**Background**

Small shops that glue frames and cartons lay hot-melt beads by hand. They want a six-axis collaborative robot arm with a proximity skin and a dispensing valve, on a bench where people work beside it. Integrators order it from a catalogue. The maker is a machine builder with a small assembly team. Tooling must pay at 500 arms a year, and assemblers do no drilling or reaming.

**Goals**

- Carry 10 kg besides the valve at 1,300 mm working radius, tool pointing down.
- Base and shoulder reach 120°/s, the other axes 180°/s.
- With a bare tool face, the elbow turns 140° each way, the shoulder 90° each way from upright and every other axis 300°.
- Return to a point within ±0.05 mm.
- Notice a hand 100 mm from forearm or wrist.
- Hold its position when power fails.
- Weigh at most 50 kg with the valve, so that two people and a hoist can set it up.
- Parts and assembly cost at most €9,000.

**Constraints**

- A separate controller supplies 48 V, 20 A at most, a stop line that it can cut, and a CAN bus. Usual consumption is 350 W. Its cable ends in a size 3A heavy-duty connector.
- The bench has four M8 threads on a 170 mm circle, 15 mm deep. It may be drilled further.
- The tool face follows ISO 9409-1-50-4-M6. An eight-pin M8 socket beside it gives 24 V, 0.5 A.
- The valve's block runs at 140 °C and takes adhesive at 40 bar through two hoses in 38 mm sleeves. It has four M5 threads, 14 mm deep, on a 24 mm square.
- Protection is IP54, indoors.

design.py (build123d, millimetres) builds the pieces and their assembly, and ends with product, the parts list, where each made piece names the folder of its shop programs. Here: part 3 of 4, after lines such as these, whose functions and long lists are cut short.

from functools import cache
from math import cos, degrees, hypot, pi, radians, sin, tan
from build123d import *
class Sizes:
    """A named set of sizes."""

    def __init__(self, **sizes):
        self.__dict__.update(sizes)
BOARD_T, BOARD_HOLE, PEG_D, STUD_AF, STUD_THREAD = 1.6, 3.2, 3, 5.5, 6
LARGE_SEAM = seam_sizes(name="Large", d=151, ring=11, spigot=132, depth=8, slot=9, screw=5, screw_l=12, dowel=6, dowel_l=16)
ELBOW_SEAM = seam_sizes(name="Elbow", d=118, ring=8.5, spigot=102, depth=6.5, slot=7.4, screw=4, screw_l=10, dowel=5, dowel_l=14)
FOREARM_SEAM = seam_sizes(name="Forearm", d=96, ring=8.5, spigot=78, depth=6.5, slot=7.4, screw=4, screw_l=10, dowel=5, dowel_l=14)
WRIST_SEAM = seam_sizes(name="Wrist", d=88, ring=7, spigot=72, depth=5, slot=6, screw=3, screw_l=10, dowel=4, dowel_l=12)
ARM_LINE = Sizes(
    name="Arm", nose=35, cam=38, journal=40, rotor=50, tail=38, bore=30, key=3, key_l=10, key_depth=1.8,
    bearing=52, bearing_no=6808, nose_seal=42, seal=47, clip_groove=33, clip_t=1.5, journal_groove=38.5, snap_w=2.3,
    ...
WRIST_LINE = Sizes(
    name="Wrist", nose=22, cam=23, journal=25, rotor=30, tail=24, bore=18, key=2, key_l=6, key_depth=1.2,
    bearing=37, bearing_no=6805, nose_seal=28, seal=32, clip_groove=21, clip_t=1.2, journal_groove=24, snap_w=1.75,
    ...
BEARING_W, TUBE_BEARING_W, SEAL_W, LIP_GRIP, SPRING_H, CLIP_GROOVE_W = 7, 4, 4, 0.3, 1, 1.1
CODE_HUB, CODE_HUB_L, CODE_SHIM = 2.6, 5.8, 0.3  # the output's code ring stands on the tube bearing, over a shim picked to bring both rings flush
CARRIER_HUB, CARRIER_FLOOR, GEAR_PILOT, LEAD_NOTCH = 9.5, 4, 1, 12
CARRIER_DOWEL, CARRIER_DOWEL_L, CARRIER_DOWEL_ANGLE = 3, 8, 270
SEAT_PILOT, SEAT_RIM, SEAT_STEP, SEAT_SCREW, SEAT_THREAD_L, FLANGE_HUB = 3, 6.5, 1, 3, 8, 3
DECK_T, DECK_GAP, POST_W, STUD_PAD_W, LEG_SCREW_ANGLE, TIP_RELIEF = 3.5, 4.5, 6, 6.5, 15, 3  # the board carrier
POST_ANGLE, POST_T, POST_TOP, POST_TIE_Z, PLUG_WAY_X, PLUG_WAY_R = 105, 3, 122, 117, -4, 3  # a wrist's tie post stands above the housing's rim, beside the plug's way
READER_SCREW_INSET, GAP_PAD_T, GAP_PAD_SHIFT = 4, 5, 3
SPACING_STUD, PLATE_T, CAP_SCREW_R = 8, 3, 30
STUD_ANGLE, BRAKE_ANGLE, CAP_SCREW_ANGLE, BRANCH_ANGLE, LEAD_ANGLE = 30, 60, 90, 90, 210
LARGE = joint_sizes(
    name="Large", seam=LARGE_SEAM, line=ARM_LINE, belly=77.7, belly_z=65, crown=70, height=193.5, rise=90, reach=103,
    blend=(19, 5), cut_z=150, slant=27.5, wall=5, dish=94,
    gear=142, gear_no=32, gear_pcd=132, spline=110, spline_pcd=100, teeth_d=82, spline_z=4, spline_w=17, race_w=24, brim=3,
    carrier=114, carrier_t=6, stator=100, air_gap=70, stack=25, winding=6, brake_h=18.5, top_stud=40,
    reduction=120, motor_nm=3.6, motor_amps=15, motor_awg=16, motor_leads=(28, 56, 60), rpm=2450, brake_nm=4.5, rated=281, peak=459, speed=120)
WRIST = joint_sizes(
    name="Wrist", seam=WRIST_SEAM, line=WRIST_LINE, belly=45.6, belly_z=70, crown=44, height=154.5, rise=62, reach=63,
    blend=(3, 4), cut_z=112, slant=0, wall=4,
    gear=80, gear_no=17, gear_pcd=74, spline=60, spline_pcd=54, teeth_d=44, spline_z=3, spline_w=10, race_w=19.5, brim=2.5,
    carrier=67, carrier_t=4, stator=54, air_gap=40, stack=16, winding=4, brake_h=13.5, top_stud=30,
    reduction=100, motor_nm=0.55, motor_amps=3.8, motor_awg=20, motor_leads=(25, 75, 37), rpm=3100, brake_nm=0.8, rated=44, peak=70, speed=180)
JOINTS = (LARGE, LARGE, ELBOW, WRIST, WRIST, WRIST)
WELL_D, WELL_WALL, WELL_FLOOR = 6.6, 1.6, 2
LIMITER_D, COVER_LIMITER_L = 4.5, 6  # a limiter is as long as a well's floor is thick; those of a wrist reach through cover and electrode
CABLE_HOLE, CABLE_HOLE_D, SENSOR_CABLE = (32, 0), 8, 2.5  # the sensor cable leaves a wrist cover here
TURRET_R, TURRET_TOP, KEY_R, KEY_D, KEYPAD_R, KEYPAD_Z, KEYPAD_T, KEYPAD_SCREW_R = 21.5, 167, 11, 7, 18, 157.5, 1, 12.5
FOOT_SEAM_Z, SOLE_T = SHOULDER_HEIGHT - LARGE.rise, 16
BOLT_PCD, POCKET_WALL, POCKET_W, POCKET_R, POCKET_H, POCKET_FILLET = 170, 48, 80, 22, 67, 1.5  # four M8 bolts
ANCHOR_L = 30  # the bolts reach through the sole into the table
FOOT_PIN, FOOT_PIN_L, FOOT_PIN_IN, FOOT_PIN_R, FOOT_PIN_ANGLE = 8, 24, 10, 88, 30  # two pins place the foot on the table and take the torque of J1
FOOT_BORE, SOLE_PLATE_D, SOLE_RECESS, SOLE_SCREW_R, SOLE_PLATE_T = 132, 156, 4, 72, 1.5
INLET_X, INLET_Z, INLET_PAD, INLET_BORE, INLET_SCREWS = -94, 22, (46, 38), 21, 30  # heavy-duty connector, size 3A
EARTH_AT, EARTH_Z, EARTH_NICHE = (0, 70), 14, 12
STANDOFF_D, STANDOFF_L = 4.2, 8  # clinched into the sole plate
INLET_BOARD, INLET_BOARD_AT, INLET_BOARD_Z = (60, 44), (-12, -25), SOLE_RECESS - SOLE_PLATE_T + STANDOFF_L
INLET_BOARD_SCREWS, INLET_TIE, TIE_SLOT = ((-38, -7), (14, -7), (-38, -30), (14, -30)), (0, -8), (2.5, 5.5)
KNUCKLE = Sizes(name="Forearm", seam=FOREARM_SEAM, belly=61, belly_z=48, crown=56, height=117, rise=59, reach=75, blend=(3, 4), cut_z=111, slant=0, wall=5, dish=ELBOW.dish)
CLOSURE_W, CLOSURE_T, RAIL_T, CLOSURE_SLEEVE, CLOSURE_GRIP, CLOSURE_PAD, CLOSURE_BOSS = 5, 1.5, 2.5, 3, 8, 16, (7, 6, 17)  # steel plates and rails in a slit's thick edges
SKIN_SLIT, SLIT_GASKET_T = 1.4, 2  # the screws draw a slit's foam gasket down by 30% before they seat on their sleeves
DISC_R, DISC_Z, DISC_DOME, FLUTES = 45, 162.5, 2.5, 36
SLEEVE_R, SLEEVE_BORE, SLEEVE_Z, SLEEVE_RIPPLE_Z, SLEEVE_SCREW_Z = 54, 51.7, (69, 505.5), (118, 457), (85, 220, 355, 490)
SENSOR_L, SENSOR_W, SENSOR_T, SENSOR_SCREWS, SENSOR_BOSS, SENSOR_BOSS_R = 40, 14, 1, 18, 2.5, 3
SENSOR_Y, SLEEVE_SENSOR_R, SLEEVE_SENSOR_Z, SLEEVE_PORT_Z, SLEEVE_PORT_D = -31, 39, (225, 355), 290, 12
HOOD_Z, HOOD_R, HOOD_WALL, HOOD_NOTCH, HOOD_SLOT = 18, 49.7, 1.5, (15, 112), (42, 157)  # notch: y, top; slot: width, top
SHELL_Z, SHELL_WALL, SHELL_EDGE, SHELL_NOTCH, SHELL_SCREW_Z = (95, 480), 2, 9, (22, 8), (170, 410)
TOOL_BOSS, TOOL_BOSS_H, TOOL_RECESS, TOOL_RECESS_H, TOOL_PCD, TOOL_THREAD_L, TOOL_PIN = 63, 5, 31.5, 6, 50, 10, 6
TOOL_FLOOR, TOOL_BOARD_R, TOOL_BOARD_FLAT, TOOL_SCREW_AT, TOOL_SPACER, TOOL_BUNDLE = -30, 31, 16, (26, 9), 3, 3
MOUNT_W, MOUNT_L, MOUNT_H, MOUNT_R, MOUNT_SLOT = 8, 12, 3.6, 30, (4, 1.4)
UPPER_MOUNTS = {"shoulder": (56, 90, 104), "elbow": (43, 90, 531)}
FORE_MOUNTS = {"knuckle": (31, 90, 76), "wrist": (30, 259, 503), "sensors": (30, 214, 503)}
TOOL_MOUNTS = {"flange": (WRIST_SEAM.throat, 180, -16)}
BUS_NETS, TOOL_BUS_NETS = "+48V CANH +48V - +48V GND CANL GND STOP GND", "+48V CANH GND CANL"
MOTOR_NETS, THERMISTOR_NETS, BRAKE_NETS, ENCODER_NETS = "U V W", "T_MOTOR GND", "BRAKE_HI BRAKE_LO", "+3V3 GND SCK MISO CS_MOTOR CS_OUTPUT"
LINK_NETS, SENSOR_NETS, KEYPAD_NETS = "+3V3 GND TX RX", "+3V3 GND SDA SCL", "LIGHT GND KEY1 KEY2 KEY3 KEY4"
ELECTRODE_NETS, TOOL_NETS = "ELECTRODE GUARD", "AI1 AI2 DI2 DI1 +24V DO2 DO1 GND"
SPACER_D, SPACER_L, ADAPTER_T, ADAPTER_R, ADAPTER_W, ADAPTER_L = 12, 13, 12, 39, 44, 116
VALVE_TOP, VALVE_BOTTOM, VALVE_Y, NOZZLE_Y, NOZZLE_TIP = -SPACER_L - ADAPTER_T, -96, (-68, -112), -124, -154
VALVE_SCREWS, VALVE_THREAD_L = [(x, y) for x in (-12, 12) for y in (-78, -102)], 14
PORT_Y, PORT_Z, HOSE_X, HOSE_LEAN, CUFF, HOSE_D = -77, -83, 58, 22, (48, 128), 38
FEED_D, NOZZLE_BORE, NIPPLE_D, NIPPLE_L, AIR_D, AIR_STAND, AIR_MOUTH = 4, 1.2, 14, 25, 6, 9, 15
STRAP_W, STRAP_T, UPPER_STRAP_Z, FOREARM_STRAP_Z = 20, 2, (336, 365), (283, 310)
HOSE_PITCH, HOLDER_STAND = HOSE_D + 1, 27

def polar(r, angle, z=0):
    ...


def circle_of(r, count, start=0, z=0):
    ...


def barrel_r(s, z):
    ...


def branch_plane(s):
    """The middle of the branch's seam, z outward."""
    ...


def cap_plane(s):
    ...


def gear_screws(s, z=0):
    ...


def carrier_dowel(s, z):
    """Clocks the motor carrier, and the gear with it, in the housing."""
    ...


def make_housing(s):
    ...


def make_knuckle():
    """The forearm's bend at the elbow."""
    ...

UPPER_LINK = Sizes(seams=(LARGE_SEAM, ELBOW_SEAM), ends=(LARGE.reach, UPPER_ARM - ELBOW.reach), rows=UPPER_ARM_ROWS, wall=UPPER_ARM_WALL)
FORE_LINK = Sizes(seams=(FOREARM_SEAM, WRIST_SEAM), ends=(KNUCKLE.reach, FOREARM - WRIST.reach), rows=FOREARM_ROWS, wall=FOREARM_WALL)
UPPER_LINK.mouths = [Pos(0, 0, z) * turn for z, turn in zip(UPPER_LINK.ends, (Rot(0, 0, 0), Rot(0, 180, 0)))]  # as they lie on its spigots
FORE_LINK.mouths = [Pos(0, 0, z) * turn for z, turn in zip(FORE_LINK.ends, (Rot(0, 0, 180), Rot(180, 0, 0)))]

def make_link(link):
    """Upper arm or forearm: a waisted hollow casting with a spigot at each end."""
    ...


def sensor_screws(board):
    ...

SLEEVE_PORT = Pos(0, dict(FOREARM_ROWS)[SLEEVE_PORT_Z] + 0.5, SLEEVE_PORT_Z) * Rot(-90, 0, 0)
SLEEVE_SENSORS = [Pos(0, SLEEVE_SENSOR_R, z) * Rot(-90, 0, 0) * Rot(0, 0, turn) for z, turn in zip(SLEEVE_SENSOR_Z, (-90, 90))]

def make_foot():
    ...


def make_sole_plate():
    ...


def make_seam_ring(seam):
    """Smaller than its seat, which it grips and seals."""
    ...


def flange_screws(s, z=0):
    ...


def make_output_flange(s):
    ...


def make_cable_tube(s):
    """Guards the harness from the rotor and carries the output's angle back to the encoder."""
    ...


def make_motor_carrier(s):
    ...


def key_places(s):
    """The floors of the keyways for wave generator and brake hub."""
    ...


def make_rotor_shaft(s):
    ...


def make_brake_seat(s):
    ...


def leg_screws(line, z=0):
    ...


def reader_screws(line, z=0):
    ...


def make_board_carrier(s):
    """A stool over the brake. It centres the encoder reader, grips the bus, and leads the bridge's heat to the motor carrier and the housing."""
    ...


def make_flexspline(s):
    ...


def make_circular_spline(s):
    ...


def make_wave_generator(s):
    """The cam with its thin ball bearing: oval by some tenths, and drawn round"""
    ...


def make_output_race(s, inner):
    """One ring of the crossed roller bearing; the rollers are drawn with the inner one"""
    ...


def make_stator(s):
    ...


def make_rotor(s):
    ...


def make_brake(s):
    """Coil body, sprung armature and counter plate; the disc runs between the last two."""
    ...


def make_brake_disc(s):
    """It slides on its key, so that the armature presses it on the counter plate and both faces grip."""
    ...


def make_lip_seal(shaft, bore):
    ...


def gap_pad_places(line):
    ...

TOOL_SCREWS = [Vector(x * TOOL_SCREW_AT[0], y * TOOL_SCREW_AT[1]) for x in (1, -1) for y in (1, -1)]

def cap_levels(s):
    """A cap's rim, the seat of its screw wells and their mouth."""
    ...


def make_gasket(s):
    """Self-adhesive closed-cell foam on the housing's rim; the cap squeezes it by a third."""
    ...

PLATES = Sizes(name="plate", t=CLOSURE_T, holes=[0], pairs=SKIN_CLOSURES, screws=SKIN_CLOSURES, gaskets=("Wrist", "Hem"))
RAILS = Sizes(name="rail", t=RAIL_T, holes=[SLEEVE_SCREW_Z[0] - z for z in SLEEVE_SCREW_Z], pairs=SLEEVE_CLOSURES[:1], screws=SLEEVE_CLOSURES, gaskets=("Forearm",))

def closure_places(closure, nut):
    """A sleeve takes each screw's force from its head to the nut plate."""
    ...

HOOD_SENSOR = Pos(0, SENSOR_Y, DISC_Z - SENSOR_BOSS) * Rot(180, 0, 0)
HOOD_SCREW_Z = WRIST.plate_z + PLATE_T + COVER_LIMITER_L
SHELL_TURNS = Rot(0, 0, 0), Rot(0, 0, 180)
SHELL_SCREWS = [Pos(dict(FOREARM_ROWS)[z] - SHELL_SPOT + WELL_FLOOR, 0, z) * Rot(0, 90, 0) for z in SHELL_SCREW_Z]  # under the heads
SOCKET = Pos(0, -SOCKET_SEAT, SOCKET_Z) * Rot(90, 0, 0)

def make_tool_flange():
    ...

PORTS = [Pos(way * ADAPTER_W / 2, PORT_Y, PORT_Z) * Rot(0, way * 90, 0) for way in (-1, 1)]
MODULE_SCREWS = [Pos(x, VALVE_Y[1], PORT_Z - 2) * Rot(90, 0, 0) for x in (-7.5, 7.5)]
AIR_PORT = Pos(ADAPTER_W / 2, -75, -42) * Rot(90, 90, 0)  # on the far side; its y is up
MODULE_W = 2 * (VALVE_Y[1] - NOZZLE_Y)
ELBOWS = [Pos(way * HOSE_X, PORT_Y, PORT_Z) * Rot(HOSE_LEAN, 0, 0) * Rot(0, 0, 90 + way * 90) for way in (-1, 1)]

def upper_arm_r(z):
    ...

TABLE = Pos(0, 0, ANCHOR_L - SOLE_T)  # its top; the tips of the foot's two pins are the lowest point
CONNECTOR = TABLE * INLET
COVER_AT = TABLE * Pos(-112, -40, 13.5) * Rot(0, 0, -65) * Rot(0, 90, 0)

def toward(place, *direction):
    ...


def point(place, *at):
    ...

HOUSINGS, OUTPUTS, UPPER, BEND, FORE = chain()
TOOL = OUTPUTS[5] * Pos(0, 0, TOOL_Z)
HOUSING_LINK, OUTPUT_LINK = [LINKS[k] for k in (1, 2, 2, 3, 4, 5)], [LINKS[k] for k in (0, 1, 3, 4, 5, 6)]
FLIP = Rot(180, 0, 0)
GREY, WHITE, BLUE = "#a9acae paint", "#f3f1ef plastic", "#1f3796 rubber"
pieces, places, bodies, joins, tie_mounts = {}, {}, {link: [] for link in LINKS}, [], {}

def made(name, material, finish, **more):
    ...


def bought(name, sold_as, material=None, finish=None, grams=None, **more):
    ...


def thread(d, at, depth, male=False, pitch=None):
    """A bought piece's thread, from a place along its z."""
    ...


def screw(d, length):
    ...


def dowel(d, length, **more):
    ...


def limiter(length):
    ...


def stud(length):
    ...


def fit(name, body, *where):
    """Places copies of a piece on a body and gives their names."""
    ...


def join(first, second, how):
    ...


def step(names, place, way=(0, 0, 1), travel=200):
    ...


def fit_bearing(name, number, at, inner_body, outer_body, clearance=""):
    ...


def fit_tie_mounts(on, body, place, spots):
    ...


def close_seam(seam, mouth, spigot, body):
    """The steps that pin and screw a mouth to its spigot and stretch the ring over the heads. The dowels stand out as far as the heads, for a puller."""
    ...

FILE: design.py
def build_joint(k):
    """Places the pieces of one joint; gives the copies that others meet, and its steps of assembly."""
    s, at, out, fixed, output, spins = JOINTS[k], HOUSINGS[k], OUTPUTS[k], HOUSING_LINK[k], OUTPUT_LINK[k], f"J{k + 1} rotor"
    line, m, size = s.line, s.seam.screw, s.name
    level = lambda z: at * Pos(0, 0, z)
    ring_of = lambda r, count, start, z: [at * Pos(p) for p in circle_of(r, count, start, z)]
    gear = f"strain wave reducer, high-torque hat unit {s.gear_no} with crossed roller bearing, {s.reduction} to 1, {s.peak} N m at peak"
    motor = f"frameless torque motor {s.stator} x {s.stack}, 48 V, {s.motor_nm} N m at {s.rpm} rpm, with a 10k thermistor in the winding"
    holding = f"spring-applied hollow brake {s.brake_nm} N m, 48 V"
    seal = lambda name, shaft, bore: bought(name, f"rotary shaft seal {shaft} x {bore} x {SEAL_W}, NBR", "rubber NBR", "black rubber")

    housing = fit(made(f"{size} housing", "aluminium A356", "#f3f1ef paint" if s is WRIST else GREY), fixed, at)
    carrier = fit(made(f"{size} motor carrier", "aluminium 6061-T6", "aluminium"), fixed, at)
    seat = fit(made(f"{size} brake seat", "aluminium 6061-T6", "aluminium"), fixed, at)
    stool = fit(made(f"{size} board carrier", "aluminium 6061-T6", "aluminium"), fixed, at)
    shaft = fit(made(f"{size} rotor shaft", "alloy steel 42CrMo4", "blackened steel"), spins, at)
    flange = fit(made(f"{size} output flange", "aluminium 6061-T6", "aluminium"), output, out)
    tube = fit(made(f"{size} cable tube", "aluminium 6061-T6", "aluminium"), output, out)
    stator = fit(bought(f"{size} stator", motor, "laminated silicon steel and copper", "copper"), fixed, at)
    rotor = fit(bought(f"{size} rotor", motor, "steel ring with neodymium magnets", "nickel"), spins, at)
    flexspline = fit(bought(f"{size} flexspline", gear, "alloy steel", "bright steel"), fixed, at)
    spline = fit(bought(f"{size} circular spline", gear, "alloy steel", "grey steel"), output, out)
    cam = fit(bought(f"{size} wave generator", gear, "alloy steel", "bright steel"), spins, at)
    outer_race = fit(bought(f"{size} output bearing outer ring", gear, "bearing steel", "grey steel"), fixed, at)
    inner_race = fit(bought(f"{size} output bearing inner ring", gear, "bearing steel", "bright steel",
                            threads=[thread(m, Pos(p), 8) for p in flange_screws(s, s.spline_top)]), output, out)
    brake = fit(bought(f"{size} brake", holding, "steel", "zinc steel"), fixed, at)
    disc = fit(bought(f"{size} brake disc", holding, "steel", "grey steel"), spins, at)
    front, rear = (fit_bearing(f"{line.name} rotor bearing", line.bearing_no, level(z), spins, fixed, "/C3") for z in (s.front_z, s.rear_z))  # m5 would close the normal clearance
    steady = fit_bearing(f"{line.name} tube bearing", line.tube_bearing_no, level(s.steady_z), output, spins)
    spring = fit(bought(f"{line.name} wave spring", f"wave washer for bearing {line.bearing}, free height 2.5", "spring steel", "blackened steel"), fixed, level(s.rear_z + BEARING_W))
    cam_clip = fit(bought(f"{line.name} cam circlip", f"external circlip DIN 471 {line.nose}", "spring steel", "blackened steel", flexible=True), spins, level(s.cam_z - line.clip_t))
    journal_clip = fit(bought(f"{line.name} journal circlip", f"external circlip without lugs, flat wire, DIN 9927 {line.journal} x {line.clip_t}", "spring steel", "blackened steel",
                              flexible=True), spins, level(s.front_z - line.clip_t))
    tube_clip = fit(bought(f"{line.name} tube circlip", f"internal circlip without lugs, 1 thick, for a {line.tube_bearing} mm bore", "spring steel", "blackened steel", flexible=True), spins, level(s.clip_z))
    keys = fit(bought(f"{line.name} key", f"parallel key DIN 6885 A {line.key} x {line.key} x {line.key_l}", "steel C45", "bright steel"), spins, *(at * p for p in key_places(s)))
    motor_seal = fit(seal(f"{line.name} motor seal", line.journal, line.seal), fixed, level(s.carrier_z - CARRIER_HUB + SEAL_W) * FLIP)
    nose_seal = fit(seal(f"{line.name} nose seal", line.nose, line.nose_seal), output, level(s.relief_z))
    seam_seal = fit(seal(f"{size} seam seal", s.seam.spigot, s.gear + 2), fixed, level(s.bottom + 0.5))
    grommets = fit(bought(f"{line.name} grommet", f"rubber grommet for a {line.tube_bore} mm tube", "rubber NBR", "black rubber"), output, level(s.tube_z) * FLIP, level(s.tube_top))
    motor_ring = fit(bought(f"{line.name} motor encoder ring", f"magnetic encoder ring {line.code_ring}, 17 bit", "steel", "dark grey paint"), spins, level(s.tube_top))
    output_ring = fit(bought(f"{line.name} output encoder ring", f"magnetic encoder ring {line.tail - 1}, absolute 19 bit", "steel", "dark grey paint"), output, level(s.tube_top))
    reader = fit(bought(f"{line.name} encoder reader", f"dual magnetic encoder reader for ring {line.code_ring}, with non-volatile turn counter, SPI, 3.3 V",
                        "FR4", "green plastic"), fixed, level(s.reader_z))
    shim = fit(bought(f"{line.name} encoder shim", f"shim ring {line.tube_end} x {line.tube_end + CODE_HUB}, picked from 0.1 to 0.5", "spring steel", "bright steel"), output, level(s.shim_z))
    bush = fit(bought("Tool cable bush" if k == 5 else f"{line.name} cable bush", f"slit strain-relief bush for a {line.bush} mm hole", "rubber NBR", "black rubber"), fixed, level(s.deck_top))
    pads = fit(bought(f"{line.name} gap pad", f"self-adhesive thermal gap pad {line.gap_pad[0]} x {line.gap_pad[1]} x {GAP_PAD_T}, silicone-free, 5 W/(m K)",
                      "acrylic rubber", "#8fa3b8 rubber"), fixed, *(level(s.deck_top) * p for p in gap_pad_places(line)))
    drive = fit(made(f"{line.name} drive board", "FR4", "green plastic"), fixed, level(s.drive_z))
    studs = fit(stud(s.top_stud), fixed, *ring_of(line.stud_r, 3, STUD_ANGLE, s.drive_z + BOARD_T))
    pin = fit(dowel(CARRIER_DOWEL, CARRIER_DOWEL_L), fixed, at * Pos(carrier_dowel(s, s.seat_z + 0.5 - CARRIER_DOWEL_L / 2)))
    seat_screws = fit(screw(SEAT_SCREW, 12), fixed, *ring_of(s.seat_screw_r, 3, 0, s.rim_z))
    stool_screws = fit(screw(3, 40 if s is LARGE else 35), fixed, *(at * Pos(p) for p in leg_screws(line, s.deck_top)))
    encoder_screws = fit(screw(2, 5), fixed, *(at * Pos(p) * FLIP for p in reader_screws(line, s.reader_z)))
    brake_screws = fit(screw(3, 25 if s is LARGE else 20), fixed, *ring_of(line.brake_pcd / 2, 3, BRAKE_ANGLE, s.brake_top))
    race_screws = fit(screw(m, 5 * m + 15), fixed, *(at * Pos(p) * FLIP for p in gear_screws(s, s.spline_top + 2)))
    output_screws = fit(screw(m, 5 * m + 5), output, *(out * Pos(p) * FLIP for p in flange_screws(s, m + 0.5 - s.seam.depth)))

    for first, second in ((stator + front[1], carrier), (rotor + motor_ring, shaft), (flange + steady[0] + output_ring, tube), (pads, stool)):
        join(first, second, "glue")  # epoxy for the motor, their own adhesive for the pads; elsewhere a retaining compound that a puller parts
    for first, second in ((front[0] + rear[0], shaft), (motor_seal, carrier), (grommets, tube), (nose_seal, flange), (seam_seal, housing), (pin + seat, carrier), (bush, stool)):
        join(first, second, "press")

    # The front bearing's bond cures under a setting sleeve that centres the cam's seat in the gear's pilot.
    # The tube's bond in the flange cures only when the tube bearing is on, so that the tube takes that bearing's line and doesn't load it.
    name, down = f"J{k + 1}", (0, 0, -1)
    steps = [
        {"group": f"{name} shaft", "steps": [{"put": shaft}, step(rotor, at), step(sum(front, []), at, down), step(sum(rear, []), at),  # pressed on by their inner rings
                                             step(journal_clip, at, down)]},  # over a sleeve, which spares the seal's track
        {"group": f"{name} motor", "steps": [
            {"put": carrier}, *(step(names, at) for names in (pin, stator, [f"@{name} shaft"], spring, seat)), step(motor_seal, at, down),
            step(keys, at, (1, 0, 0), 80), step(brake + disc, at), step(seat_screws + brake_screws, at)]},
        {"group": f"{name} reader", "steps": [{"put": stool}, step(reader, at, down), step(encoder_screws, at, down)]},
        {"group": f"{name} output", "steps": [{"put": flange}, step(tube, at), step(nose_seal, at), step(grommets[:1], at, down)]},
        {"group": name, "steps": [
            {"put": housing},
            *(step(names, at, down) for names in ([f"@{name} motor"], flexspline + spline + cam + outer_race + inner_race, race_screws, cam_clip,
                                                  seam_seal, [f"@{name} output"], output_screws)),
            *(step(names, at) for names in (sum(steady, []), tube_clip, motor_ring, shim, output_ring, grommets[1:], [f"@{name} reader"], stool_screws, pads, drive, studs)),
            *[step(bush, at)] * (s is WRIST)]}]
    return Sizes(name=name, size=s, at=at, fixed=fixed, housing=housing, stator=stator[0], rotor=rotor[0], cam=cam[0], flexspline=flexspline[0],
                 spline=spline[0], brake=brake[0], reader=reader[0], drive=drive[0], flange=flange, stool=stool[0], bush=bush[0], steps=steps)


def fit_gasket(s, housing, at, body):
    gasket = fit(made(f"{s.name} gasket", "foam", "#a9acae rubber" if s.slant else "#f3f1ef rubber"), body, at * cap_plane(s).location)
    join(gasket, housing, "glue")
    return step(gasket, at)


def fit_keypad(cover, at, body):
    pipe = fit(made("Light pipe", "PC", "clear"), body, at * Pos(0, 0, TURRET_TOP))
    inside = (fit(made("Key mat", "silicone", "dark grey rubber"), body, at), fit(made("Keypad board", "FR4", "green plastic"), body, at * Pos(0, 0, KEYPAD_Z)),
              fit(bought("Tapping screw", "TAPPING 2.2x6.5"), body, *(at * Pos(p) * FLIP for p in circle_of(KEYPAD_SCREW_R, 2, 0, KEYPAD_Z))))
    join(pipe, cover, "glue")
    join(inside[0], cover, "press")  # the mat is stretched over the two bosses
    return [step(pipe, at), *(step(names, at, (0, 0, -1)) for names in inside)]


def fit_cap(s, name, at, body):
    """A wrist cover gets its screws with the electrode."""
    _, seat, mouth = cap_levels(s)
    cap = fit(made(name, "ABS", WHITE), body, at)
    limiters = fit(limiter(COVER_LIMITER_L if s is WRIST else WELL_FLOOR), body, *(at * Pos(p) for p in circle_of(CAP_SCREW_R, 3, CAP_SCREW_ANGLE, seat)))
    join(limiters, cap, "press")
    group = f"{cap[0]} with limiters"
    steps = [{"group": group, "steps": [{"put": cap}, step(limiters, at, (0, 0, -1)), *(fit_keypad(cap, at, body) if name == "Keypad cover" else ())]}, step([f"@{group}"], at)]
    if s is WRIST:
        grommet = fit(bought("Cover grommet", f"slit rubber grommet for an {CABLE_HOLE_D} mm hole", "rubber NBR", "black rubber"), body, at * Pos(*CABLE_HOLE, mouth))
        join(grommet, cap, "press")
        return [*steps, {"put": grommet, "in_place": "opened"}]
    screws = fit(bought("Button screw", "ISO7380 M3x6"), body, *(at * Pos(p) for p in circle_of(CAP_SCREW_R, 3, CAP_SCREW_ANGLE, seat + WELL_FLOOR)))
    inlay = fit(made("Large inlay" if s is LARGE else "Elbow inlay", "PC", WHITE), body, at * Pos(0, 0, mouth))
    join(inlay, cap, "glue")
    return [*steps, step(screws, at), step(inlay, at)]


def fit_sensor(at, body):
    return fit(made("Sensor board", "FR4", "green plastic"), body, at), fit(screw(2, 4), body, *sensor_screws(at * Pos(0, 0, SENSOR_T)))


def fit_skin(name, group, closure, at, body):
    """The steps that mould a skin over its plates, wrap it round its electrodes and screw its slit shut on the gaskets; "poured" stands for the moulding"""
    skin = fit(made(f"{name} skin", "silicone", "#f3f1ef rubber"), body, at)
    plates = [copy for kind in ("nut", "head")
              for copy in fit(made(f"Skin {kind} {closure.name}", "stainless steel 304", "bright steel"), body, *(at * p for p in closure_places(closure, kind == "nut")))]
    join(skin, plates, "overmould")
    gaskets = [fit(made(f"{kind} slit gasket", "foam", "#f3f1ef rubber"), body, at * Plane.YZ.offset(-SLIT_GASKET_T / 2).location)[0] for kind in closure.gaskets]
    sleeves = fit(bought("Skin sleeve", f"spacer sleeve 2.2 x {CLOSURE_SLEEVE} x {CLOSURE_GRIP}", "brass", "brass"), body, *(at * p for p in closure.screws))
    screws = fit(screw(2, 10), body, *(at * p * Pos(0, 0, CLOSURE_GRIP / 2) for p in closure.screws))
    return [{"group": group, "steps": [{"put": plates}, {"put": skin, "in_place": "poured"}]}, {"put": [f"@{group}"], "in_place": "opened"},
            step(gaskets, at, (0, 1, 0), 30), *(step(names, at, (1, 0, 0), 60) for names in (sleeves, screws))]


def close_joint(joint):
    """The steps that add logic board, fixing plate, gasket and cap to a wired joint."""
    s, at, body, steps = joint.size, joint.at, joint.fixed, []
    if s is WRIST:
        joint.logic, = fit(made("Logic board", "FR4", "green plastic"), body, at * Pos(0, 0, s.logic_z))
        spacing = fit(stud(SPACING_STUD), body, *(at * Pos(p) for p in circle_of(s.line.stud_r, 3, STUD_ANGLE, s.logic_z + BOARD_T)))
        steps += [step([joint.logic], at), step(spacing, at)]
    plate = fit(made(f"{s.line.name} fixing plate", "aluminium 6061-T6", "aluminium"), body, at * Pos(0, 0, s.plate_z))
    screws = fit(bought("Button screw", "ISO7380 M3x6"), body, *(at * Pos(p) for p in circle_of(s.line.stud_r, 3, STUD_ANGLE, s.plate_z + PLATE_T)))
    cap = "Keypad cover" if joint.name == "J6" else "Wrist cover" if s is WRIST else f"{s.name} cap"
    return [*steps, step(plate, at), step(screws, at), fit_gasket(s, joint.housing, at, body), *fit_cap(s, cap, at, body)]


def skin_joint(joint):
    at, body = joint.at, joint.fixed
    hood = fit(made("Wrist electrode", "ABS", "copper"), body, at)
    inserts = fit(bought("Insert M2", "INSERT M2x4"), body, *sensor_screws(at * HOOD_SENSOR))
    join(hood, inserts, "overmould")
    board, board_screws = fit_sensor(at * HOOD_SENSOR, body)
    screws = fit(bought("Cover screw", "ISO7380 M3x10"), body, *(at * Pos(p) for p in circle_of(CAP_SCREW_R, 3, CAP_SCREW_ANGLE, HOOD_SCREW_Z)))
    disc = fit(made("Keypad skin disc" if joint.name == "J6" else "Skin disc", "silicone", "#f3f1ef rubber"), body, at)
    joint.sensor, joint.electrode = board[0], hood[0]
    return [{"group": f"{joint.name} electrode", "steps": [{"put": hood}, *(step(names, at, (0, 0, -1)) for names in (inserts, board, board_screws))]},
            *(step(names, at) for names in ([f"@{joint.name} electrode"], screws, disc)), *fit_skin("Wrist", f"{joint.name} skin", PLATES, at, body)]


def forearm_sensors():
    grommet = fit(bought("Port grommet", f"slit rubber grommet for a {SLEEVE_PORT_D} mm hole", "rubber NBR", "black rubber"), "forearm", FORE * SLEEVE_PORT)
    join(grommet, ["Forearm-1"], "press")
    sensors = [names for at in SLEEVE_SENSORS for names in fit_sensor(FORE * at, "forearm")]
    return [step(names, FORE * SLEEVE_PORT, travel=40) for names in (grommet, *sensors)]


def skin_forearm():
    steps = []
    for at in (FORE * turn for turn in SHELL_TURNS):
        shell = fit(made("Forearm electrode", "ABS", "copper"), "forearm", at)
        screws = fit(bought("Button screw", "ISO7380 M3x6"), "forearm", *(at * p for p in SHELL_SCREWS))
        limiters = fit(limiter(WELL_FLOOR), "forearm", *(at * p * FLIP for p in SHELL_SCREWS))
        join(limiters, shell, "press")
        group = f"{shell[0]} with limiters"
        steps += [{"group": group, "steps": [{"put": shell}, step(limiters, at, (-1, 0, 0), 60)]}, *(step(names, at, (1, 0, 0), 60) for names in ([f"@{group}"], screws))]
    return [*steps, *fit_skin("Forearm", "forearm skin", RAILS, FORE, "forearm")]


def build_foot():
    foot = fit(made("Foot", "aluminium A356", GREY), "base", TABLE)
    sold_as = "heavy-duty connector 3A, bulkhead housing, 12 contacts of 10 A and a leading earth contact, spring terminals"
    inlet = fit(bought("Base connector", sold_as, "zinc", "#6e7173 paint", 70), "base", CONNECTOR)
    screws = fit(screw(3, 8), "base", *(CONNECTOR * Pos(0, way * INLET_SCREWS / 2, 3) for way in (1, -1)))
    earth = fit(screw(4, 8), "base", TABLE * Pos(*EARTH_AT, EARTH_Z - 0.8) * FLIP)
    plate = fit(made("Sole plate", "galvanised steel DX51D", "zinc steel"), "base", TABLE * Pos(0, 0, SOLE_RECESS - SOLE_PLATE_T))
    sole_screws = fit(bought("Button screw", "ISO7380 M3x6"), "base", *(TABLE * Pos(p) * FLIP for p in circle_of(SOLE_SCREW_R, 4, 20, SOLE_RECESS - SOLE_PLATE_T)))
    on_plate = lambda z: [TABLE * Pos(*at, z) for at in INLET_BOARD_SCREWS]
    posts = fit(bought("Standoff M3x8", f"STANDOFF M3x{STANDOFF_L}"), "base", *on_plate(INLET_BOARD_Z - STANDOFF_L))
    join(posts, plate, "press")
    board = fit(made("Inlet board", "FR4", "green plastic"), "base", TABLE * Pos(0, 0, INLET_BOARD_Z))
    board_screws = fit(bought("Button screw", "ISO7380 M3x6"), "base", *on_plate(INLET_BOARD_Z + BOARD_T))
    return [{"group": "sole", "steps": [{"put": plate}, step(posts, FLIP), step(board, TABLE), step(board_screws, TABLE)]},
            {"put": foot}, step(inlet, CONNECTOR), step(screws, CONNECTOR), step(earth, FLIP), step(["@sole"], FLIP), step(sole_screws, FLIP)]


def close_foot():
    washers = fit(bought("Washer M8", "small washer 8.4 x 14 x 1.6, 300 HV", "steel", "zinc steel"), "base", *(TABLE * Pos(p) for p in circle_of(BOLT_PCD / 2, 4, 45, SOLE_T)))
    bolts = fit(bought("Screw M8x30", f"ISO4762 M8x{ANCHOR_L}", finish="bright steel", hosted=True), "base", *(TABLE * Pos(p) for p in circle_of(BOLT_PCD / 2, 4, 45, SOLE_T + 1.6)))
    pins = fit(dowel(FOOT_PIN, FOOT_PIN_L), "base", *(TABLE * Pos(p) for p in circle_of(FOOT_PIN_R, 2, FOOT_PIN_ANGLE, FOOT_PIN_IN - FOOT_PIN_L)))
    join(pins, ["Foot-1"], "press")
    sold_as = "heavy-duty connector 3A, hood with M20 gland"
    plug = fit(bought("Plug hood", sold_as, "zinc", "#6e7173 paint", 75), "base", CONNECTOR) + fit(bought("Plug gland", sold_as, "brass", "nickel", 25), "base", CONNECTOR)
    lever = fit(bought("Connector lever", "clip-on locking lever for a heavy-duty connector 3A", "stainless spring steel 301", "bright steel", flexible=True), "base", CONNECTOR)
    join(lever, ["Base connector-1", plug[0]], "snap")
    cover = fit(bought("Connector cover", "cover for a heavy-duty connector 3A, on a cord", "zinc", "#6e7173 paint"), "base", COVER_AT)
    label = fit(bought("Rating label", "self-adhesive polyester label 62 x 69", "PET", "white plastic"), "shoulder", HOUSINGS[0])
    join(label, ["Large housing-1"], "glue")
    return [step(label, HOUSINGS[0], (0, -1, 0)), step(pins, FLIP),
            *({"put": [name], "path": [[0, 0, 35], list(away)]} for name, away in zip(washers + bolts, circle_of(120, 4, 45) * 2)),
            step(plug, CONNECTOR), step(lever, Pos(), travel=45), step(cover, Pos(), (-1, -1, 0), 60)]


def build_links(joints):
    """The arm from the foot up; each new part is joined by a spigot, pinned and screwed all round. The long links come with their wires tied in."""
    j1, j2, j3, j4, j5, j6 = joints
    back = (0, 0, -1)
    mouth = lambda joint: joint.at * branch_plane(joint.size).location
    upper = fit(made("Upper arm", "aluminium A356", GREY), "upper arm", UPPER)
    knuckle = fit(made("Forearm knuckle", "aluminium A356", "#f3f1ef paint"), "forearm", BEND)
    fore = fit(made("Forearm", "aluminium A356", "#f3f1ef paint"), "forearm", FORE)
    flange = fit(made("Tool flange", "aluminium 6061-T6", "aluminium"), "flange", OUTPUTS[5])
    on_floor = lambda z: [OUTPUTS[5] * Pos(p) * Pos(0, 0, TOOL_FLOOR + z) for p in TOOL_SCREWS]
    inside = (fit(bought("Board spacer", "spacer sleeve 2.7 x 5 x 3", "PA6", "white plastic"), "flange", *on_floor(0)),
              fit(made("Tool board", "FR4", "green plastic"), "flange", OUTPUTS[5] * Pos(0, 0, TOOL_FLOOR + TOOL_SPACER)),
              fit(screw(2.5, 10), "flange", *on_floor(TOOL_SPACER + BOARD_T)))
    socket = fit(bought("Tool socket", "circular connector M8 A, 8 pins, panel, with leads, 30 V, 1.5 A", "brass", "nickel",
                        threads=[thread(8, Pos(), -8, male=True, pitch=1)]), "flange", OUTPUTS[5] * SOCKET)
    return [
        step(["@J1"], OUTPUTS[0]), *close_seam(LARGE_SEAM, OUTPUTS[0], j1.flange, "base"), step([j1.bush], j1.at),
        step(["@J2"], OUTPUTS[1]), *close_seam(LARGE_SEAM, mouth(j1), j2.flange, "shoulder"), step([j2.bush], j2.at),
        {"group": "upper arm", "steps": [{"put": upper}, *fit_tie_mounts(upper, "upper arm", UPPER, UPPER_MOUNTS)]},
        step(["@upper arm"], UPPER), *close_seam(LARGE_SEAM, mouth(j2), upper, "upper arm"),
        step(["@J3"], UPPER), *close_seam(ELBOW_SEAM, mouth(j3), upper, "upper arm"),
        step(knuckle, BEND), *close_seam(ELBOW_SEAM, OUTPUTS[2], j3.flange, "forearm"),
        {"group": "forearm", "steps": [{"put": fore}, *fit_tie_mounts(fore, "forearm", FORE, FORE_MOUNTS), *forearm_sensors()]},
        step(["@forearm"], FORE), *close_seam(FOREARM_SEAM, BEND * branch_plane(KNUCKLE).location, fore, "forearm"), step([j3.bush], j3.at),
        *(item for joint, spigot in ((j4, fore), (j5, j4.flange), (j6, j5.flange))
          for item in (step([f"@{joint.name}"], mouth(joint), back), *close_seam(WRIST_SEAM, mouth(joint), spigot, joint.fixed))),
        {"group": "tool flange", "steps": [{"put": flange}, *(step(names, TOOL) for names in inside), step(socket, OUTPUTS[5] * SOCKET),
                                           *fit_tie_mounts(flange, "flange", OUTPUTS[5], TOOL_MOUNTS)]},
        step(["@tool flange"], TOOL, back), *close_seam(WRIST_SEAM, OUTPUTS[5], j6.flange, "flange")]


def build_tool():
    down = (0, 0, -1)
    bolt_circle = lambda z: [TOOL * Pos(p) * FLIP for p in circle_of(TOOL_PCD / 2, 4, 45, z)]
    valve = "hot-melt dispensing valve, air to open and spring to shut; earthed block with 200 W heater, Pt100 and thermal fuse"
    hose = "heated adhesive hose, sleeved, with swivel nut"
    plate = fit(made("Adapter plate", "phenolic laminate", "#7d8a3c plastic"), "flange", TOOL * Pos(0, 0, VALVE_TOP))
    threads = [thread(5, Pos(*at, VALVE_TOP), -VALVE_THREAD_L) for at in VALVE_SCREWS] + [thread(14, at, -11, pitch=1.5) for at in PORTS]
    threads += [thread(3, at, -8) for at in MODULE_SCREWS] + [thread(5, AIR_PORT, -6)]
    block = fit(bought("Valve block", valve, "aluminium", "grey steel", threads=threads), "flange", TOOL)
    module = fit(bought("Valve module", valve, "stainless steel", "bright steel", 180), "flange", TOOL * Pos(0, NOZZLE_Y, 0))
    air = fit(bought("Air elbow", f"all-metal push-in swivel elbow M5 for {AIR_D} mm tube", "brass", "nickel", threads=[thread(5, Pos(), -5, male=True)]), "flange", TOOL * AIR_PORT)
    washers = fit(bought("Washer M5", "large washer 5.3 x 15 x 1.2", "stainless steel", "bright steel"), "flange", *(TOOL * Pos(*at, -SPACER_L) for at in VALVE_SCREWS))
    valve_screws = fit(screw(5, 25), "flange", *(TOOL * Pos(*at, 1.2 - SPACER_L) for at in VALVE_SCREWS))
    module_screws = fit(screw(3, 25), "flange", *(TOOL * at * Pos(0, 0, MODULE_W - 4) for at in MODULE_SCREWS))
    steps = [{"group": "valve", "steps": [{"put": block + module}, step(module_screws, TOOL, (0, -1, 0)), step(air, TOOL * AIR_PORT),
                                          step(plate, TOOL), step(washers, TOOL), step(valve_screws, TOOL)]},
             step(fit(made("Tool spacer", "stainless steel 303", "grey steel"), "flange", *bolt_circle(0)), TOOL, down), step(["@valve"], TOOL, down),
             step(fit(bought("Washer M6", "ISO7089 M6"), "flange", *bolt_circle(VALVE_TOP)), TOOL, down),
             step(fit(screw(6, 35), "flange", *bolt_circle(VALVE_TOP - 1.6)), TOOL, down)]
    for at in (TOOL * elbow for elbow in ELBOWS):
        threads = [thread(14, Rot(0, 90, 0) * Pos(0, 0, HOSE_X - ADAPTER_W / 2), 10, True, 1.5), thread(16, Pos(0, 0, 16), 14, True, 1.5)]
        elbow = fit(bought("Hose elbow", "swivel elbow M14 x 1.5 to M16 x 1.5", "steel", "chrome", threads=threads), "flange", at)
        nut = fit(bought("Hose nut", hose, "steel", "zinc steel", threads=[thread(16, Pos(0, 0, 18), 12, pitch=1.5)]), "flange", at)
        cuff = fit(bought("Hose cuff", hose, "rubber", "black rubber", 90), "flange", at)
        join(nut, cuff, "crimp")
        steps += [step(elbow, at, (-1, 0, 0)), step(nut + cuff, at)]
    return steps


def strap_hoses():
    """Two straps and a holder on each long link."""
    steps = []
    for link, body, held, levels, radius, names in (
            (UPPER, "upper arm", "Upper arm-1", UPPER_STRAP_Z, UPPER_HOLDER_R, ("Lower arm strap", "Upper arm strap")),
            (FORE, "forearm", "Forearm skin-1", FOREARM_STRAP_Z, FORE_HOLDER_R, ("Forearm strap",) * 2)):
        sold_as = "hose holder with two hook-and-loop straps"
        straps = [fit(bought(name, sold_as, "fabric", "black fabric"), body, link * Pos(0, 0, z))[0] for name, z in zip(names, levels)]
        holder = fit(bought("Hose holder", sold_as, "fabric", "#2b2f36 fabric"), body, link * Pos(-radius, 0, sum(levels) / 2))
        join(straps, [held], "tie")
        steps.append({"put": straps + holder, "in_place": "tied"})
    return steps


UPPER_HOLDER_R = upper_arm_r(sum(UPPER_STRAP_Z) / 2 - STRAP_W) + STRAP_T + HOLDER_STAND
FORE_HOLDER_R = SLEEVE_R + STRAP_T + HOLDER_STAND


def hose(side, upper, fore, wrist, tool):
    """One supply hose, from the table's back through both holders and over the wrist to its cuff."""
    across = side * HOSE_PITCH / 2
    way = [("base", TABLE, (-40 + across, 400, HOSE_D / 2)),
           *(("upper arm", UPPER, p) for p in (*upper[:2], (-UPPER_HOLDER_R, across, sum(UPPER_STRAP_Z) / 2), *upper[2:])),
           *(("forearm", FORE, p) for p in (*fore, (-FORE_HOLDER_R, across, sum(FOREARM_STRAP_Z) / 2))), *(("wrist 1", FORE, p) for p in wrist),
           *(("flange", TOOL, p) for p in tool), ("flange", TOOL * ELBOWS[side > 0], (0, 0, CUFF[1]))]
    spots = [point(place, *p) for _, place, p in way]
    headings = headings_along(spots)
    headings[3], headings[len(upper) + 6], headings[-1] = toward(UPPER, 0, 0, 1), toward(FORE, -0.1, 0, 1), toward(way[-1][1], 0, 0, -1)
    return {"d": HOSE_D, "finish": "black fabric", "through": [[body, spot, heading] for (body, _, _), spot, heading in zip(way, spots, headings)]}


def headings_along(spots):
    return [list((Vector(b) - Vector(a)).normalized()) for a, b in zip([spots[0], *spots], [*spots[1:], spots[-1]])]


def cord(d, finish, body, spots):
    return {"d": d, "finish": finish, "through": [[body, list(spot), heading] for spot, heading in zip(spots, headings_along(spots))]}


def lashing(d, finish, body, place, near, far, turns):
    """A soft tie, wound round both hoses."""
    x, half, r = (far - near).cross(Vector(0, 0, 1)), (far - near).length / 2, (HOSE_D + d) / 2
    middle = place * Plane((near + far) / 2, x_dir=x, z_dir=x.cross(far - near)).location
    turn = [polar(r, angle + 90 - side * 90) + Vector(0, side * half) for side in (1, -1) for angle in range(0, 181, 60)]
    spots = [*turn * turns, turn[0]]
    return cord(d, finish, body, [point(middle, at.X, at.Y, d * (k / len(turn) - turns / 2)) for k, at in enumerate(spots)])


def sleeve_tie(place):
    """A tie round one hose's sleeve."""
    return cord(3, "black plastic", "flange", [point(place, *polar(HOSE_D / 2 + 1.5, angle)) for angle in range(0, 361, 45)])


def tie_end(hose_at, angle=-37):
    """The head and the tail of a tie."""
    return [cord(d, "black plastic", "flange", [point(TOOL, *(hose_at + polar(HOSE_D / 2 + out, angle))) for out in reach]) for d, reach in ((9, (4, 13)), (4, (13, 45)))]


LOOP_STRAP, VALVE_TIE = (Vector(-168, 26, 654), Vector(-163, 72, 642)), (Vector(-HOSE_X, -158, 135), Vector(HOSE_X, -138, 135))
HOSES = [
    hose(-1, [(-274, -21, 108), (-165, -21, 230), (-94, -21, 457), (-132, -21, 567)],
         [(-215, 84, -190), (-264, 54, -115), (-223, 24, 16), (-133, -6, 171)], [LOOP_STRAP[0], (-138, 44, 753)],
         [(-HOSE_X, -115, 240), VALVE_TIE[0]]),
    hose(1, [(-240, 62, 106), (-160, 28, 230), (-94, 19, 457), (-140, 19, 561)],
         [(-205, 124, -176), (-255, 99, -115), (-226, 64, 14), (-136, 33, 170)], [LOOP_STRAP[1], (-165, 128, 715)],
         [(HOSE_X, -94, 238), VALVE_TIE[1]])]
HOSE_TIES = [lashing(4, "black fabric", "wrist 1", FORE, *LOOP_STRAP, 4), lashing(4, "black plastic", "flange", TOOL, *VALVE_TIE, 1), *tie_end(VALVE_TIE[1]),
             sleeve_tie(TOOL * Pos(VALVE_TIE[0]) * Pos(0, 3, -25) * Rot(12, 0, 0)), sleeve_tie(TOOL * ELBOWS[1] * Pos(0, 0, CUFF[1] + 16))]
# The air that opens the valve comes from a solenoid valve in the cabinet, in a PTFE tube inside the near hose's sleeve; its spare length hangs in loops.
AIR_LINE = cord(AIR_D, "black plastic", "flange", [*(point(TOOL, *spot) for spot in (
    (-45, -140, 185), (-22, -118, 183), (-10, -98, 180), (-10, -90, 166), (-10, -104, 138), (-10, -146, 100), (-10, -160, 45), (-10, -156, 13),
    (-10, -142, 7), (-10, -130, 25), (-8, -127, 56), (4, -108, 66), (20, -88, 38))), *(point(TOOL * AIR_PORT, 0, y, AIR_STAND) for y in (AIR_MOUTH + 20, AIR_MOUTH))])
COVER_CORD = cord(1.2, "grey steel", "base", [point(CONNECTOR, 8, -11.5, 4), point(TABLE, -110, -24, 36), point(TABLE, -122, -36, 33), point(COVER_AT, -13, 0, 8)])


def copies(name, shape):
    return [shape.moved(at) for at in places[name]]


# ================================================================ Wiring
COLOURS = {"+48V": "red", "+3V3": "red", "GND": "black", "CANH": "yellow", "CANL": "green", "STOP": "orange"}
BUS_AMPS = (12, 9, 6.5, 4.5, 3.2, 2, 0.7)  # without end, into each joint and into the tool board


def socket(board, ref, **more):
    return {"board": board, "ref": ref, **more}


def terminal(on, by, place, at, out, row=None, **more):
    return {"on": on, "by": by, "at": point(place, *at), "out": toward(place, *out), **({"row": toward(place, *row)} if row else {}), **more}


def through(place, *spots):
    return [point(place, *spot) for spot in spots]


def in_bush(joint):
    return {"by": joint.bush, "at": point(joint.at, 0, 0, joint.size.deck_top - DECK_T / 2), "along": toward(joint.at, 0, 0, 1), "after": joint.bush}


def on_post(joint, bundle):
    s = joint.size
    angle, z = (POST_ANGLE, POST_TIE_Z) if s is WRIST else (BRANCH_ANGLE, s.brake_top + 4)
    return {"tie": joint.stool, "at": point(joint.at, *polar((s.line.deck + bundle) / 2, angle, z)), "along": toward(joint.at, 0, 0, 1)}


def on_mount(key, bundle):
    mount, at = tie_mounts[key]
    return {"tie": mount, "at": point(at, 0, 0, MOUNT_H + bundle / 2), "along": toward(at, 0, 1, 0)}


def later(after, item):
    return {**item, "after": after}


def pin_to_pin(nets, size, amps):
    spare = iter(("white", "brown", "blue", "yellow", "grey", "violet", "orange"))
    return [[net, f"a.{pin}", f"b.{pin}", f"{size} {COLOURS.get(net) or next(spare)}", amps] for pin, net in enumerate(nets.split(), 1)]

def harness(name, after, first, second, way, wires, cover=None, **more):
    """`way` starts with the free length."""
    run = ["a", *way, "b"]
    return {"name": name, "after": after, "ends": {"a": first, "b": second}, "runs": [{"via": run, "cover": cover} if cover else run], "wires": wires, **more}


def joint_leads(joint):
    """Motor with its thermistor, brake and encoder reader, each up the housing's wall to the drive board."""
    s, at, line, board, arm = joint.size, joint.at, joint.size.line, joint.drive, joint.size.line is ARM_LINE
    gap, edge = (s.carrier / 2 + barrel_r(s, s.brake_z) - s.wall) / 2, line.board_r + 3.5
    brake, reader, thermistor = (line.ports[port][1] for port in ("J4", "J5", "J6"))
    lead = lambda on, r, angle, z, **more: terminal(on, "lead", at, polar(r, angle, z), polar(1, angle), polar(1, angle + 90), **more)
    root, pitch = Rot(0, 0, LEAD_ANGLE) * Pos(s.stator / 2 - 2, 0, s.stack_top + s.winding / 2), 3 if s is LARGE else 2.4
    pins = {str(k): point(at * root, 0, pitch * y, z) for k, (y, z) in enumerate(((-1, 0), (0, 0), (1, 0), (-0.5, 1.3), (0.5, 1.3)), 1)}
    over = [(gap - 2, -2)] if arm else [(gap, 0), (gap - 1, 22), (30, 27.5)]
    motor = harness(f"{joint.name} motor", board, lead(joint.stator, s.stator / 2 - 2, LEAD_ANGLE, root.position.Z, pins=pins), socket(board, "J3"), [],
                    pin_to_pin(MOTOR_NETS, f"AWG{s.motor_awg} silicone", s.motor_amps),
                    holds={"fork": {"at": point(at, *polar(gap - 1, LEAD_ANGLE, s.brake_z + 6)), "along": toward(at, 0, 0, 1)}})
    motor["ends"]["ntc"] = socket(board, "J6")
    motor["wires"] += [[net, f"a.{3 + pin}", f"ntc.{pin}", "AWG30 PTFE violet", 0.01] for pin, net in enumerate(THERMISTOR_NETS.split(), 1)]
    motor["runs"] = [["a", s.motor_leads[0], "fork"], ["fork", s.motor_leads[1], *through(at, *(polar(r, LEAD_ANGLE, s.drive_z + z) for r, z in over)), "b"],
                     ["fork", s.motor_leads[2], *through(at, polar(edge, thermistor, s.drive_z - 2)), "ntc"]]
    exit_angle = brake if arm else BRANCH_ANGLE + 20  # between two of the board carrier's legs
    return [
        motor,
        harness(f"{joint.name} brake", board, lead(joint.brake, line.brake / 2, exit_angle, s.brake_z + 4, pitch=1.2), socket(board, "J4"),
                [45 if arm else 50, *through(at, polar(edge - 1, exit_angle, s.brake_top), polar(edge, brake, s.drive_z))], pin_to_pin(BRAKE_NETS, "AWG26 PTFE", 0.25)),
        harness(f"{joint.name} encoders", board, lead(joint.reader, line.deck_bore / 2, reader + 12, s.reader_z + BOARD_T / 2, pitch=0.8), socket(board, "J5"),
                [32, *through(at, polar(edge - 1, reader + 8, s.reader_z + 2), polar(edge, reader + 1, s.drive_z - 1))], pin_to_pin(ENCODER_NETS, "AWG30 PTFE", 0.05))]


def tube_way(joint):
    """From the bush down the cable tube, where the wires twist."""
    s = joint.size
    return through(joint.at, *((0, 0, z) for z in (s.brake_z, s.seat_z, s.tube_z - 3)))


def post_way(joint):
    """From the post to the socket on the branch side, with its free length."""
    return [36, *through(joint.at, (-9, 34.5, 127), (-5, 28.5, 133.5))] if joint.size is WRIST else [26]


def bus_pins(port):
    """Each live pin has a fuse, and so a net of its own."""
    return [f"{net}_{port}_{pin}" if net == "+48V" else net for pin, net in enumerate(BUS_NETS.split(), 1)]


def bus_wires(first, second, awg, amps):
    """Each net takes as many wires as both plugs have pins for. The two CAN wires are a twisted pair, listed singly"""
    wires = []
    for net in ("+48V", "GND", "STOP", "CANH", "CANL"):
        pairs = list(zip(*([pin for pin, name in enumerate(pins, 1) if name.startswith(net)] for pins in (first, second))))
        size, load = (26, 0.05) if net.startswith("CAN") else (24, 0.4) if net == "STOP" else (awg, round(amps / len(pairs), 1))
        wires += [[">".join(dict.fromkeys((first[a - 1], second[b - 1]))), f"a.{a}", f"b.{b}", f"AWG{size} silicone {COLOURS[net]}", load] for a, b in pairs]
    return wires


def supply_leads():
    """From the controller to the base connector, and on to the inlet board and the earth screw.

    Earth lies on the insert's own PE contact, which makes first, breaks last and bonds the housing; contacts 4, 11 and 12 are empty."""
    grid = {str(k + 1): point(CONNECTOR, 3.4 * (k // 4 - 1), 3.4 * (k % 4 - 1.5), 0) for k in range(12)}
    grid["PE"] = point(CONNECTOR, -6.8, 0, 0)
    nets = BUS_NETS.replace("STOP", "STOP_IN").split()
    foot = harness("Inlet lead", "Screw M4x8-1", terminal("Base connector-1", "spring", CONNECTOR, (0, 0, 0), (0, 0, -1), pins=grid),
                   later("@sole", socket("Inlet board-1", "J1", keyed="label IN")), [], bus_wires(nets, nets, 18, BUS_AMPS[0]),
                   holds={"fork": {"at": point(TABLE, -60, 0, INLET_Z), "along": [1, 0, 0]}})
    foot["ends"]["earth"] = terminal("Foot-1", "ring M4", TABLE, (*EARTH_AT, EARTH_Z), (0, -1, 0), (0, 0, -1))
    cores = [[net, a[2:], a[2:], size.split()[-1] + " 0.25 mm2" * net.startswith("CAN"), amps] for net, a, _, size, amps in foot["wires"]] + [["PE", "PE", "PE", "green-yellow", 0]]
    foot["wires"].append(["PE", "a.PE", "earth.1", "1.5 mm2 green-yellow"])
    foot["runs"] = [["a", 34, "fork"], ["fork", 54, *through(TABLE, (-36, -1, INLET_Z)), "b"], ["fork", 98, *through(TABLE, (-32, 12, 18), (-5, 35, EARTH_Z)), "earth"]]
    cable = {"name": "Controller cable",
             "ends": {"a": {**terminal("Base connector-1", "heavy-duty", CONNECTOR, (0, 0, 100), (0, 0, 1)), "drawn": "Plug gland-1"},
                      "b": {"by": "open", "at": point(TABLE, -400, -15, 6.5), "out": [1, 0, 0]}},
             "runs": [["a", 209, "b"]],  # the first stretch of 5 m
             "cables": [{"kind": "8x1.5 screened robot cable, with a screened 120 ohm twisted pair for CAN", "d": 12.5, "from": "a", "to": "b", "cores": cores}]}
    return [cable, foot]


def bus(joints):
    """From board to board. Each stretch is held on both sides of the joint that twists it, and its plugs lie beyond the holds.

    Up to J4 the stretches come finished and tested: as a seam is brought together, a cord draws the plug through the 19.4 grommets and the open deck, and the bush follows.
    A wrist joint gets its stretch on the bench: the contacts drop from above through the open deck and tube, take their housing on the free tail
    outside the flange, and are tested with the joint. That plug comes up past the next joint's deck, and is tied above the rim.
    In the upper arm nothing twists, so its own two mounts relieve the plugs. Every seam parts at a plug."""
    j1, j2, j3, j4, j5, j6 = joints
    thick, thin = ARM_LINE.bundle, WRIST_LINE.bundle

    def section(k, after, first, second, holds, way):
        pins = [TOOL_BUS_NETS.split() if end["board"] == "Tool board-1" else bus_pins(end["ref"]) for end in (first, second)]
        return harness(f"Bus to {joints[k].name if k < 6 else 'tool'}", after, {**first, "keyed": "label OUT"}, {**second, "keyed": "label IN"}, way,
                       bus_wires(*pins, 20 if k < 4 else 24, BUS_AMPS[k]), holds=holds)

    def sleeved(lead, first, last):
        """Braid between the two mounts of a long link."""
        run = lead["runs"][0]
        i, j = run.index(first), run.index(last)
        return {**lead, "runs": [run[:i + 1], {"via": run[i:j + 1], "cover": "braid"}, run[j:]]}

    inner, outer = (lambda joint: socket(joint.drive, "J1")), (lambda joint, **more: socket(joint.drive, "J2", **more))
    held_off = tie_mounts["flange"][0]  # the tool flange is plugged and tied while it is held 45 mm off J6; the spare length then lies in a loop inside it
    return [
        section(0, "@sole", socket("Inlet board-1", "J2"), later("@J1", inner(j1)),
                {"foot": {"tie": "Inlet board-1", "at": point(TABLE, *INLET_TIE, INLET_BOARD_Z + BOARD_T + thick / 2), "along": [0, 1, 0]}, "bush": in_bush(j1)},
                [15.5, "foot", 226, *through(TABLE, (0, 9, 34)), *tube_way(j1)[::-1], "bush", 23]),
        section(1, j1.drive, outer(j1), later("@J2", inner(j2)), {"post": on_post(j1, thick), "bush": in_bush(j2)},
                [*post_way(j1), "post", 212, *through(j1.at, (0, 62, 104), (0, 78, 92)), *tube_way(j2)[::-1], "bush", 23]),
        sleeved(section(2, tie_mounts["elbow"][0], later("@upper arm", outer(j2)), later("@J3", outer(j3)),
                        {"shoulder": on_mount("shoulder", thick), "elbow": on_mount("elbow", thick)}, [85, "shoulder", 432, "elbow", 60]), "shoulder", "elbow"),
        sleeved(section(3, tie_mounts["wrist"][0], later("@forearm", inner(j3)), later("@J4", outer(j4)),
                        {"bush": in_bush(j3), "knuckle": on_mount("knuckle", thick), "wrist": on_mount("wrist", thick), "post": later("@J4", on_post(j4, thick))},
                        [23, "bush", 215, *tube_way(j3), "knuckle", 440, "wrist", 56, "post", *post_way(j4)]), "knuckle", "wrist"),
        *(section(k, first.drive, inner(first), later(f"@{second.name}", outer(second, fitted_in_place=True)),
                  {"bush": in_bush(first), "post": later(f"@{second.name}", on_post(second, thin))},
                  [19, "bush", 182, *tube_way(first), *through(second.at, (0, 39, 72), (-6, 37, 95)), "post", *post_way(second)]) for k, first, second in ((4, j4, j5), (5, j5, j6))),
        section(6, j6.drive, inner(j6), later(held_off, socket("Tool board-1", "J1", fitted_in_place=True)),
                {"bush": in_bush(j6), "flange": later(held_off, on_mount("flange", TOOL_BUNDLE))},
                [20, "bush", 190, *tube_way(j6), *through(OUTPUTS[5], (6, -12, -15), (-4, -23, -16), (-21, -16, -16)), "flange", 39, *through(OUTPUTS[5], (-20, 15, -18))])]


def electrode_lead(name, after, board, electrode, place, land, out, way):
    """Coaxial, with the guard on its screen; tin-bismuth solder spares the plastic."""
    return harness(name, after, socket(board, "J2"), terminal(electrode, "solder", place, land, out, pitch=2), way, [],
                   cables=[{"kind": "coax", "d": 0.8, "from": "a", "to": "b",
                            "cores": [[net, str(pin), str(pin), colour, 0.01] for pin, (net, colour) in enumerate(zip(ELECTRODE_NETS.split(), ("white", "grey")), 1)]}])


def skin_leads(joint):
    """Drive board to logic board, on through the cover to the sensor board, and to the electrode."""
    s, at = WRIST, joint.at
    return [
        harness(f"{joint.name} logic", joint.logic, socket(joint.drive, "J7"), socket(joint.logic, "J1"),
                [63, *through(at, polar(38, 8, s.drive_z + 10), polar(33, 340, s.logic_z - 8), (22, -21, s.logic_z + 2))], pin_to_pin(LINK_NETS, "AWG28 PTFE", 0.1)),
        harness(f"{joint.name} sensor", joint.logic, socket(joint.logic, "J2", keyed=f"label {joint.name}"), socket(joint.sensor, "J1", keyed="label SKIN"),
                [72, *through(at, (28, -5, 143), (*CABLE_HOLE, 149), (*CABLE_HOLE, 154), (37, -6, 158.5), (37, -21, 158.5), (29, -31, 157.5))],
                pin_to_pin(SENSOR_NETS.replace("SDA", "SDA1>SDA"), "AWG30 PTFE", 0.02)),
        electrode_lead(f"{joint.name} electrode", joint.sensor, joint.sensor, joint.electrode, at, (-38, -2, DISC_Z - HOOD_WALL), (0, -1, -0.3),
                       [39, *through(at, (-35, -23, 158))])]


def forearm_leads(wrist):
    """The two sensor cables enter the forearm through its grommet, and run up inside it to the logic board of J4."""
    ends, runs, wires, leads = {}, [], [], []
    for k, (z, side) in enumerate(zip(SLEEVE_SENSOR_Z, (-1, 1)), 1):
        board = f"Sensor board-{k}"
        ends |= {f"a{k}": socket(board, "J1", keyed="label SKIN"), f"b{k}": later(wrist.logic, socket(wrist.logic, "J3" if side > 0 else "J4", keyed=f"label ARM {k}"))}
        runs += [[f"a{k}", 55, *through(FORE, (0, 42, SLEEVE_PORT_Z + 8 * side)), "port"],
                 ["fork", 55, *through(wrist.at, (12, 35, 122), (8 * side, 31, 140)), f"b{k}"]]
        wires += [[net, a.replace("a", f"a{k}"), b.replace("b", f"b{k}"), *rest] for net, a, b, *rest in pin_to_pin(SENSOR_NETS.replace("SDA", f"SDA>SDA{4 - k}"), "AWG30 PTFE", 0.02)]
        land = polar(SLEEVE_BORE - SHELL_WALL, 90 + 30 * side, z + 45 * side)
        leads.append(electrode_lead(f"Forearm electrode {k}", f"@Forearm electrode-{k} with limiters", board, f"Forearm electrode-{k}", FORE, land, (side, 0.2, 0),
                                    [45, *through(FORE, (-5 * side, 43, z + 40 * side))]))
    holds = {"port": {"by": "Port grommet-1", "at": point(FORE * SLEEVE_PORT, 0, 0, -2), "along": toward(FORE, 0, 1, 0)}, "sensors": on_mount("sensors", SENSOR_CABLE),
             "fork": {"at": point(wrist.at, 13, 35, 108), "along": toward(wrist.at, 0, 0, 1)}}
    runs += [{"via": ["port", 240, *through(FORE, (-4, 18, SLEEVE_PORT_Z + 8), (-12, 0, SLEEVE_PORT_Z + 70)), "sensors"], "cover": "twisted"}, ["sensors", 50, "fork"]]
    return [{"name": "Forearm sensors", "after": "Sensor board-2", "ends": ends, "holds": holds, "runs": runs, "wires": wires}, *leads]


def heater_cord():
    """Live, neutral, earth and two sensor cores, from the melter's fused 230 V outlet through the far hose."""
    ends = {"a": terminal("Valve block-1", "lead", TOOL, (ADAPTER_W / 2, -104, -40), (1, -1, 1)),
            "b": terminal("Hose cuff-2", "lead", TOOL * ELBOWS[1], (HOSE_D / 2 + 2.4, 0, CUFF[1] - 8), (1, 0, -0.6))}
    return {"name": "Valve heater cord", "ends": ends, "runs": [["a", 120, *through(TOOL, (28, -122, -25), (20, -134, -5), (18, -124, 12)), "b"]],
            "cables": [{"kind": "5x0.5 silicone cable", "d": 6, "from": "a", "to": "b", "amps": 1}]}


def wiring(joints):
    j6 = joints[5]
    keypad = harness("Keypad", j6.logic, socket(j6.logic, "J5"), socket("Keypad board-1", "J1"),
                     [75, *through(j6.at, (-11, -6, 141.5), (-12, 5, 144), (0, 12, 148), (11, 5, 151.5), (10, -7, 155))], pin_to_pin(KEYPAD_NETS, "AWG30 PTFE", 0.02))
    tool = harness("Tool socket", "Tool socket-1", terminal("Tool socket-1", "lead", OUTPUTS[5] * SOCKET, (0, 0, -8), (0, 0, -1), (1, 0, 0), pitch=0.9),
                   socket("Tool board-1", "J2", fitted_in_place=True), [18], pin_to_pin(TOOL_NETS, "AWG26 PTFE", 0.5))
    return [*supply_leads(), *bus(joints), tool, *(lead for joint in joints for lead in joint_leads(joint)), *(lead for joint in joints[3:] for lead in skin_leads(joint)),
            *forearm_leads(joints[3]), keypad, heater_cord()]


if __name__ == "__main__":
    joints = [build_joint(k) for k in range(6)]
    order = [*(item for joint in joints for item in joint.steps), *build_foot(), *build_links(joints),
             *(item for joint in joints for item in close_joint(joint)),
             fit_gasket(KNUCKLE, ["Forearm knuckle-1"], BEND, "forearm"), *fit_cap(KNUCKLE, "Forearm cap", BEND, "forearm"),
             *skin_forearm(), *(item for joint in joints[3:] for item in skin_joint(joint)), *close_foot(), *build_tool(), *strap_hoses()]

    assembly = Compound(children=[
        *copies("Foot", make_foot()),  # Foot
        *copies("Sole plate", make_sole_plate()),  # Sole plate
        *copies("Upper arm", make_link(UPPER_LINK)),  # Upper arm
        *copies("Forearm knuckle", make_knuckle()),  # Forearm knuckle
        *copies("Forearm", make_link(FORE_LINK)),  # Forearm
        *copies("Tool flange", make_tool_flange()),  # Tool flange
        *copies("Large seam ring", make_seam_ring(LARGE_SEAM)),  # Large seam ring
        *copies("Elbow seam ring", make_seam_ring(ELBOW_SEAM)),  # Elbow seam ring
        *copies("Forearm seam ring", make_seam_ring(FOREARM_SEAM)),  # Forearm seam ring
        *copies("Wrist seam ring", make_seam_ring(WRIST_SEAM)),  # Wrist seam ring
        *copies("Large housing", make_housing(LARGE)),  # Large housing
        *copies("Large motor carrier", make_motor_carrier(LARGE)),  # Large motor carrier
        *copies("Large brake seat", make_brake_seat(LARGE)),  # Large brake seat
        *copies("Large board carrier", make_board_carrier(LARGE)),  # Large board carrier
        *copies("Large rotor shaft", make_rotor_shaft(LARGE)),  # Large rotor shaft
        *copies("Large output flange", make_output_flange(LARGE)),  # Large output flange
        *copies("Large cable tube", make_cable_tube(LARGE)),  # Large cable tube
        *copies("Large stator", make_stator(LARGE)),  # Large stator
        *copies("Large rotor", make_rotor(LARGE)),  # Large rotor
        *copies("Large flexspline", make_flexspline(LARGE)),  # Large flexspline
        *copies("Large circular spline", make_circular_spline(LARGE)),  # Large circular spline
        *copies("Large wave generator", make_wave_generator(LARGE)),  # Large wave generator
        *copies("Large brake", make_brake(LARGE)),  # Large brake
        *copies("Large brake disc", make_brake_disc(LARGE)),  # Large brake disc
        *copies("Large gasket", make_gasket(LARGE)),  # Large gasket
        *copies("Large output bearing outer ring", make_output_race(LARGE, inner=False)),  # Large output bearing outer ring
        *copies("Large output bearing inner ring", make_output_race(LARGE, inner=True)),  # Large output bearing inner ring
        *copies("Large seam seal", make_lip_seal(LARGE_SEAM.spigot, LARGE.gear + 2)),  # Large seam seal
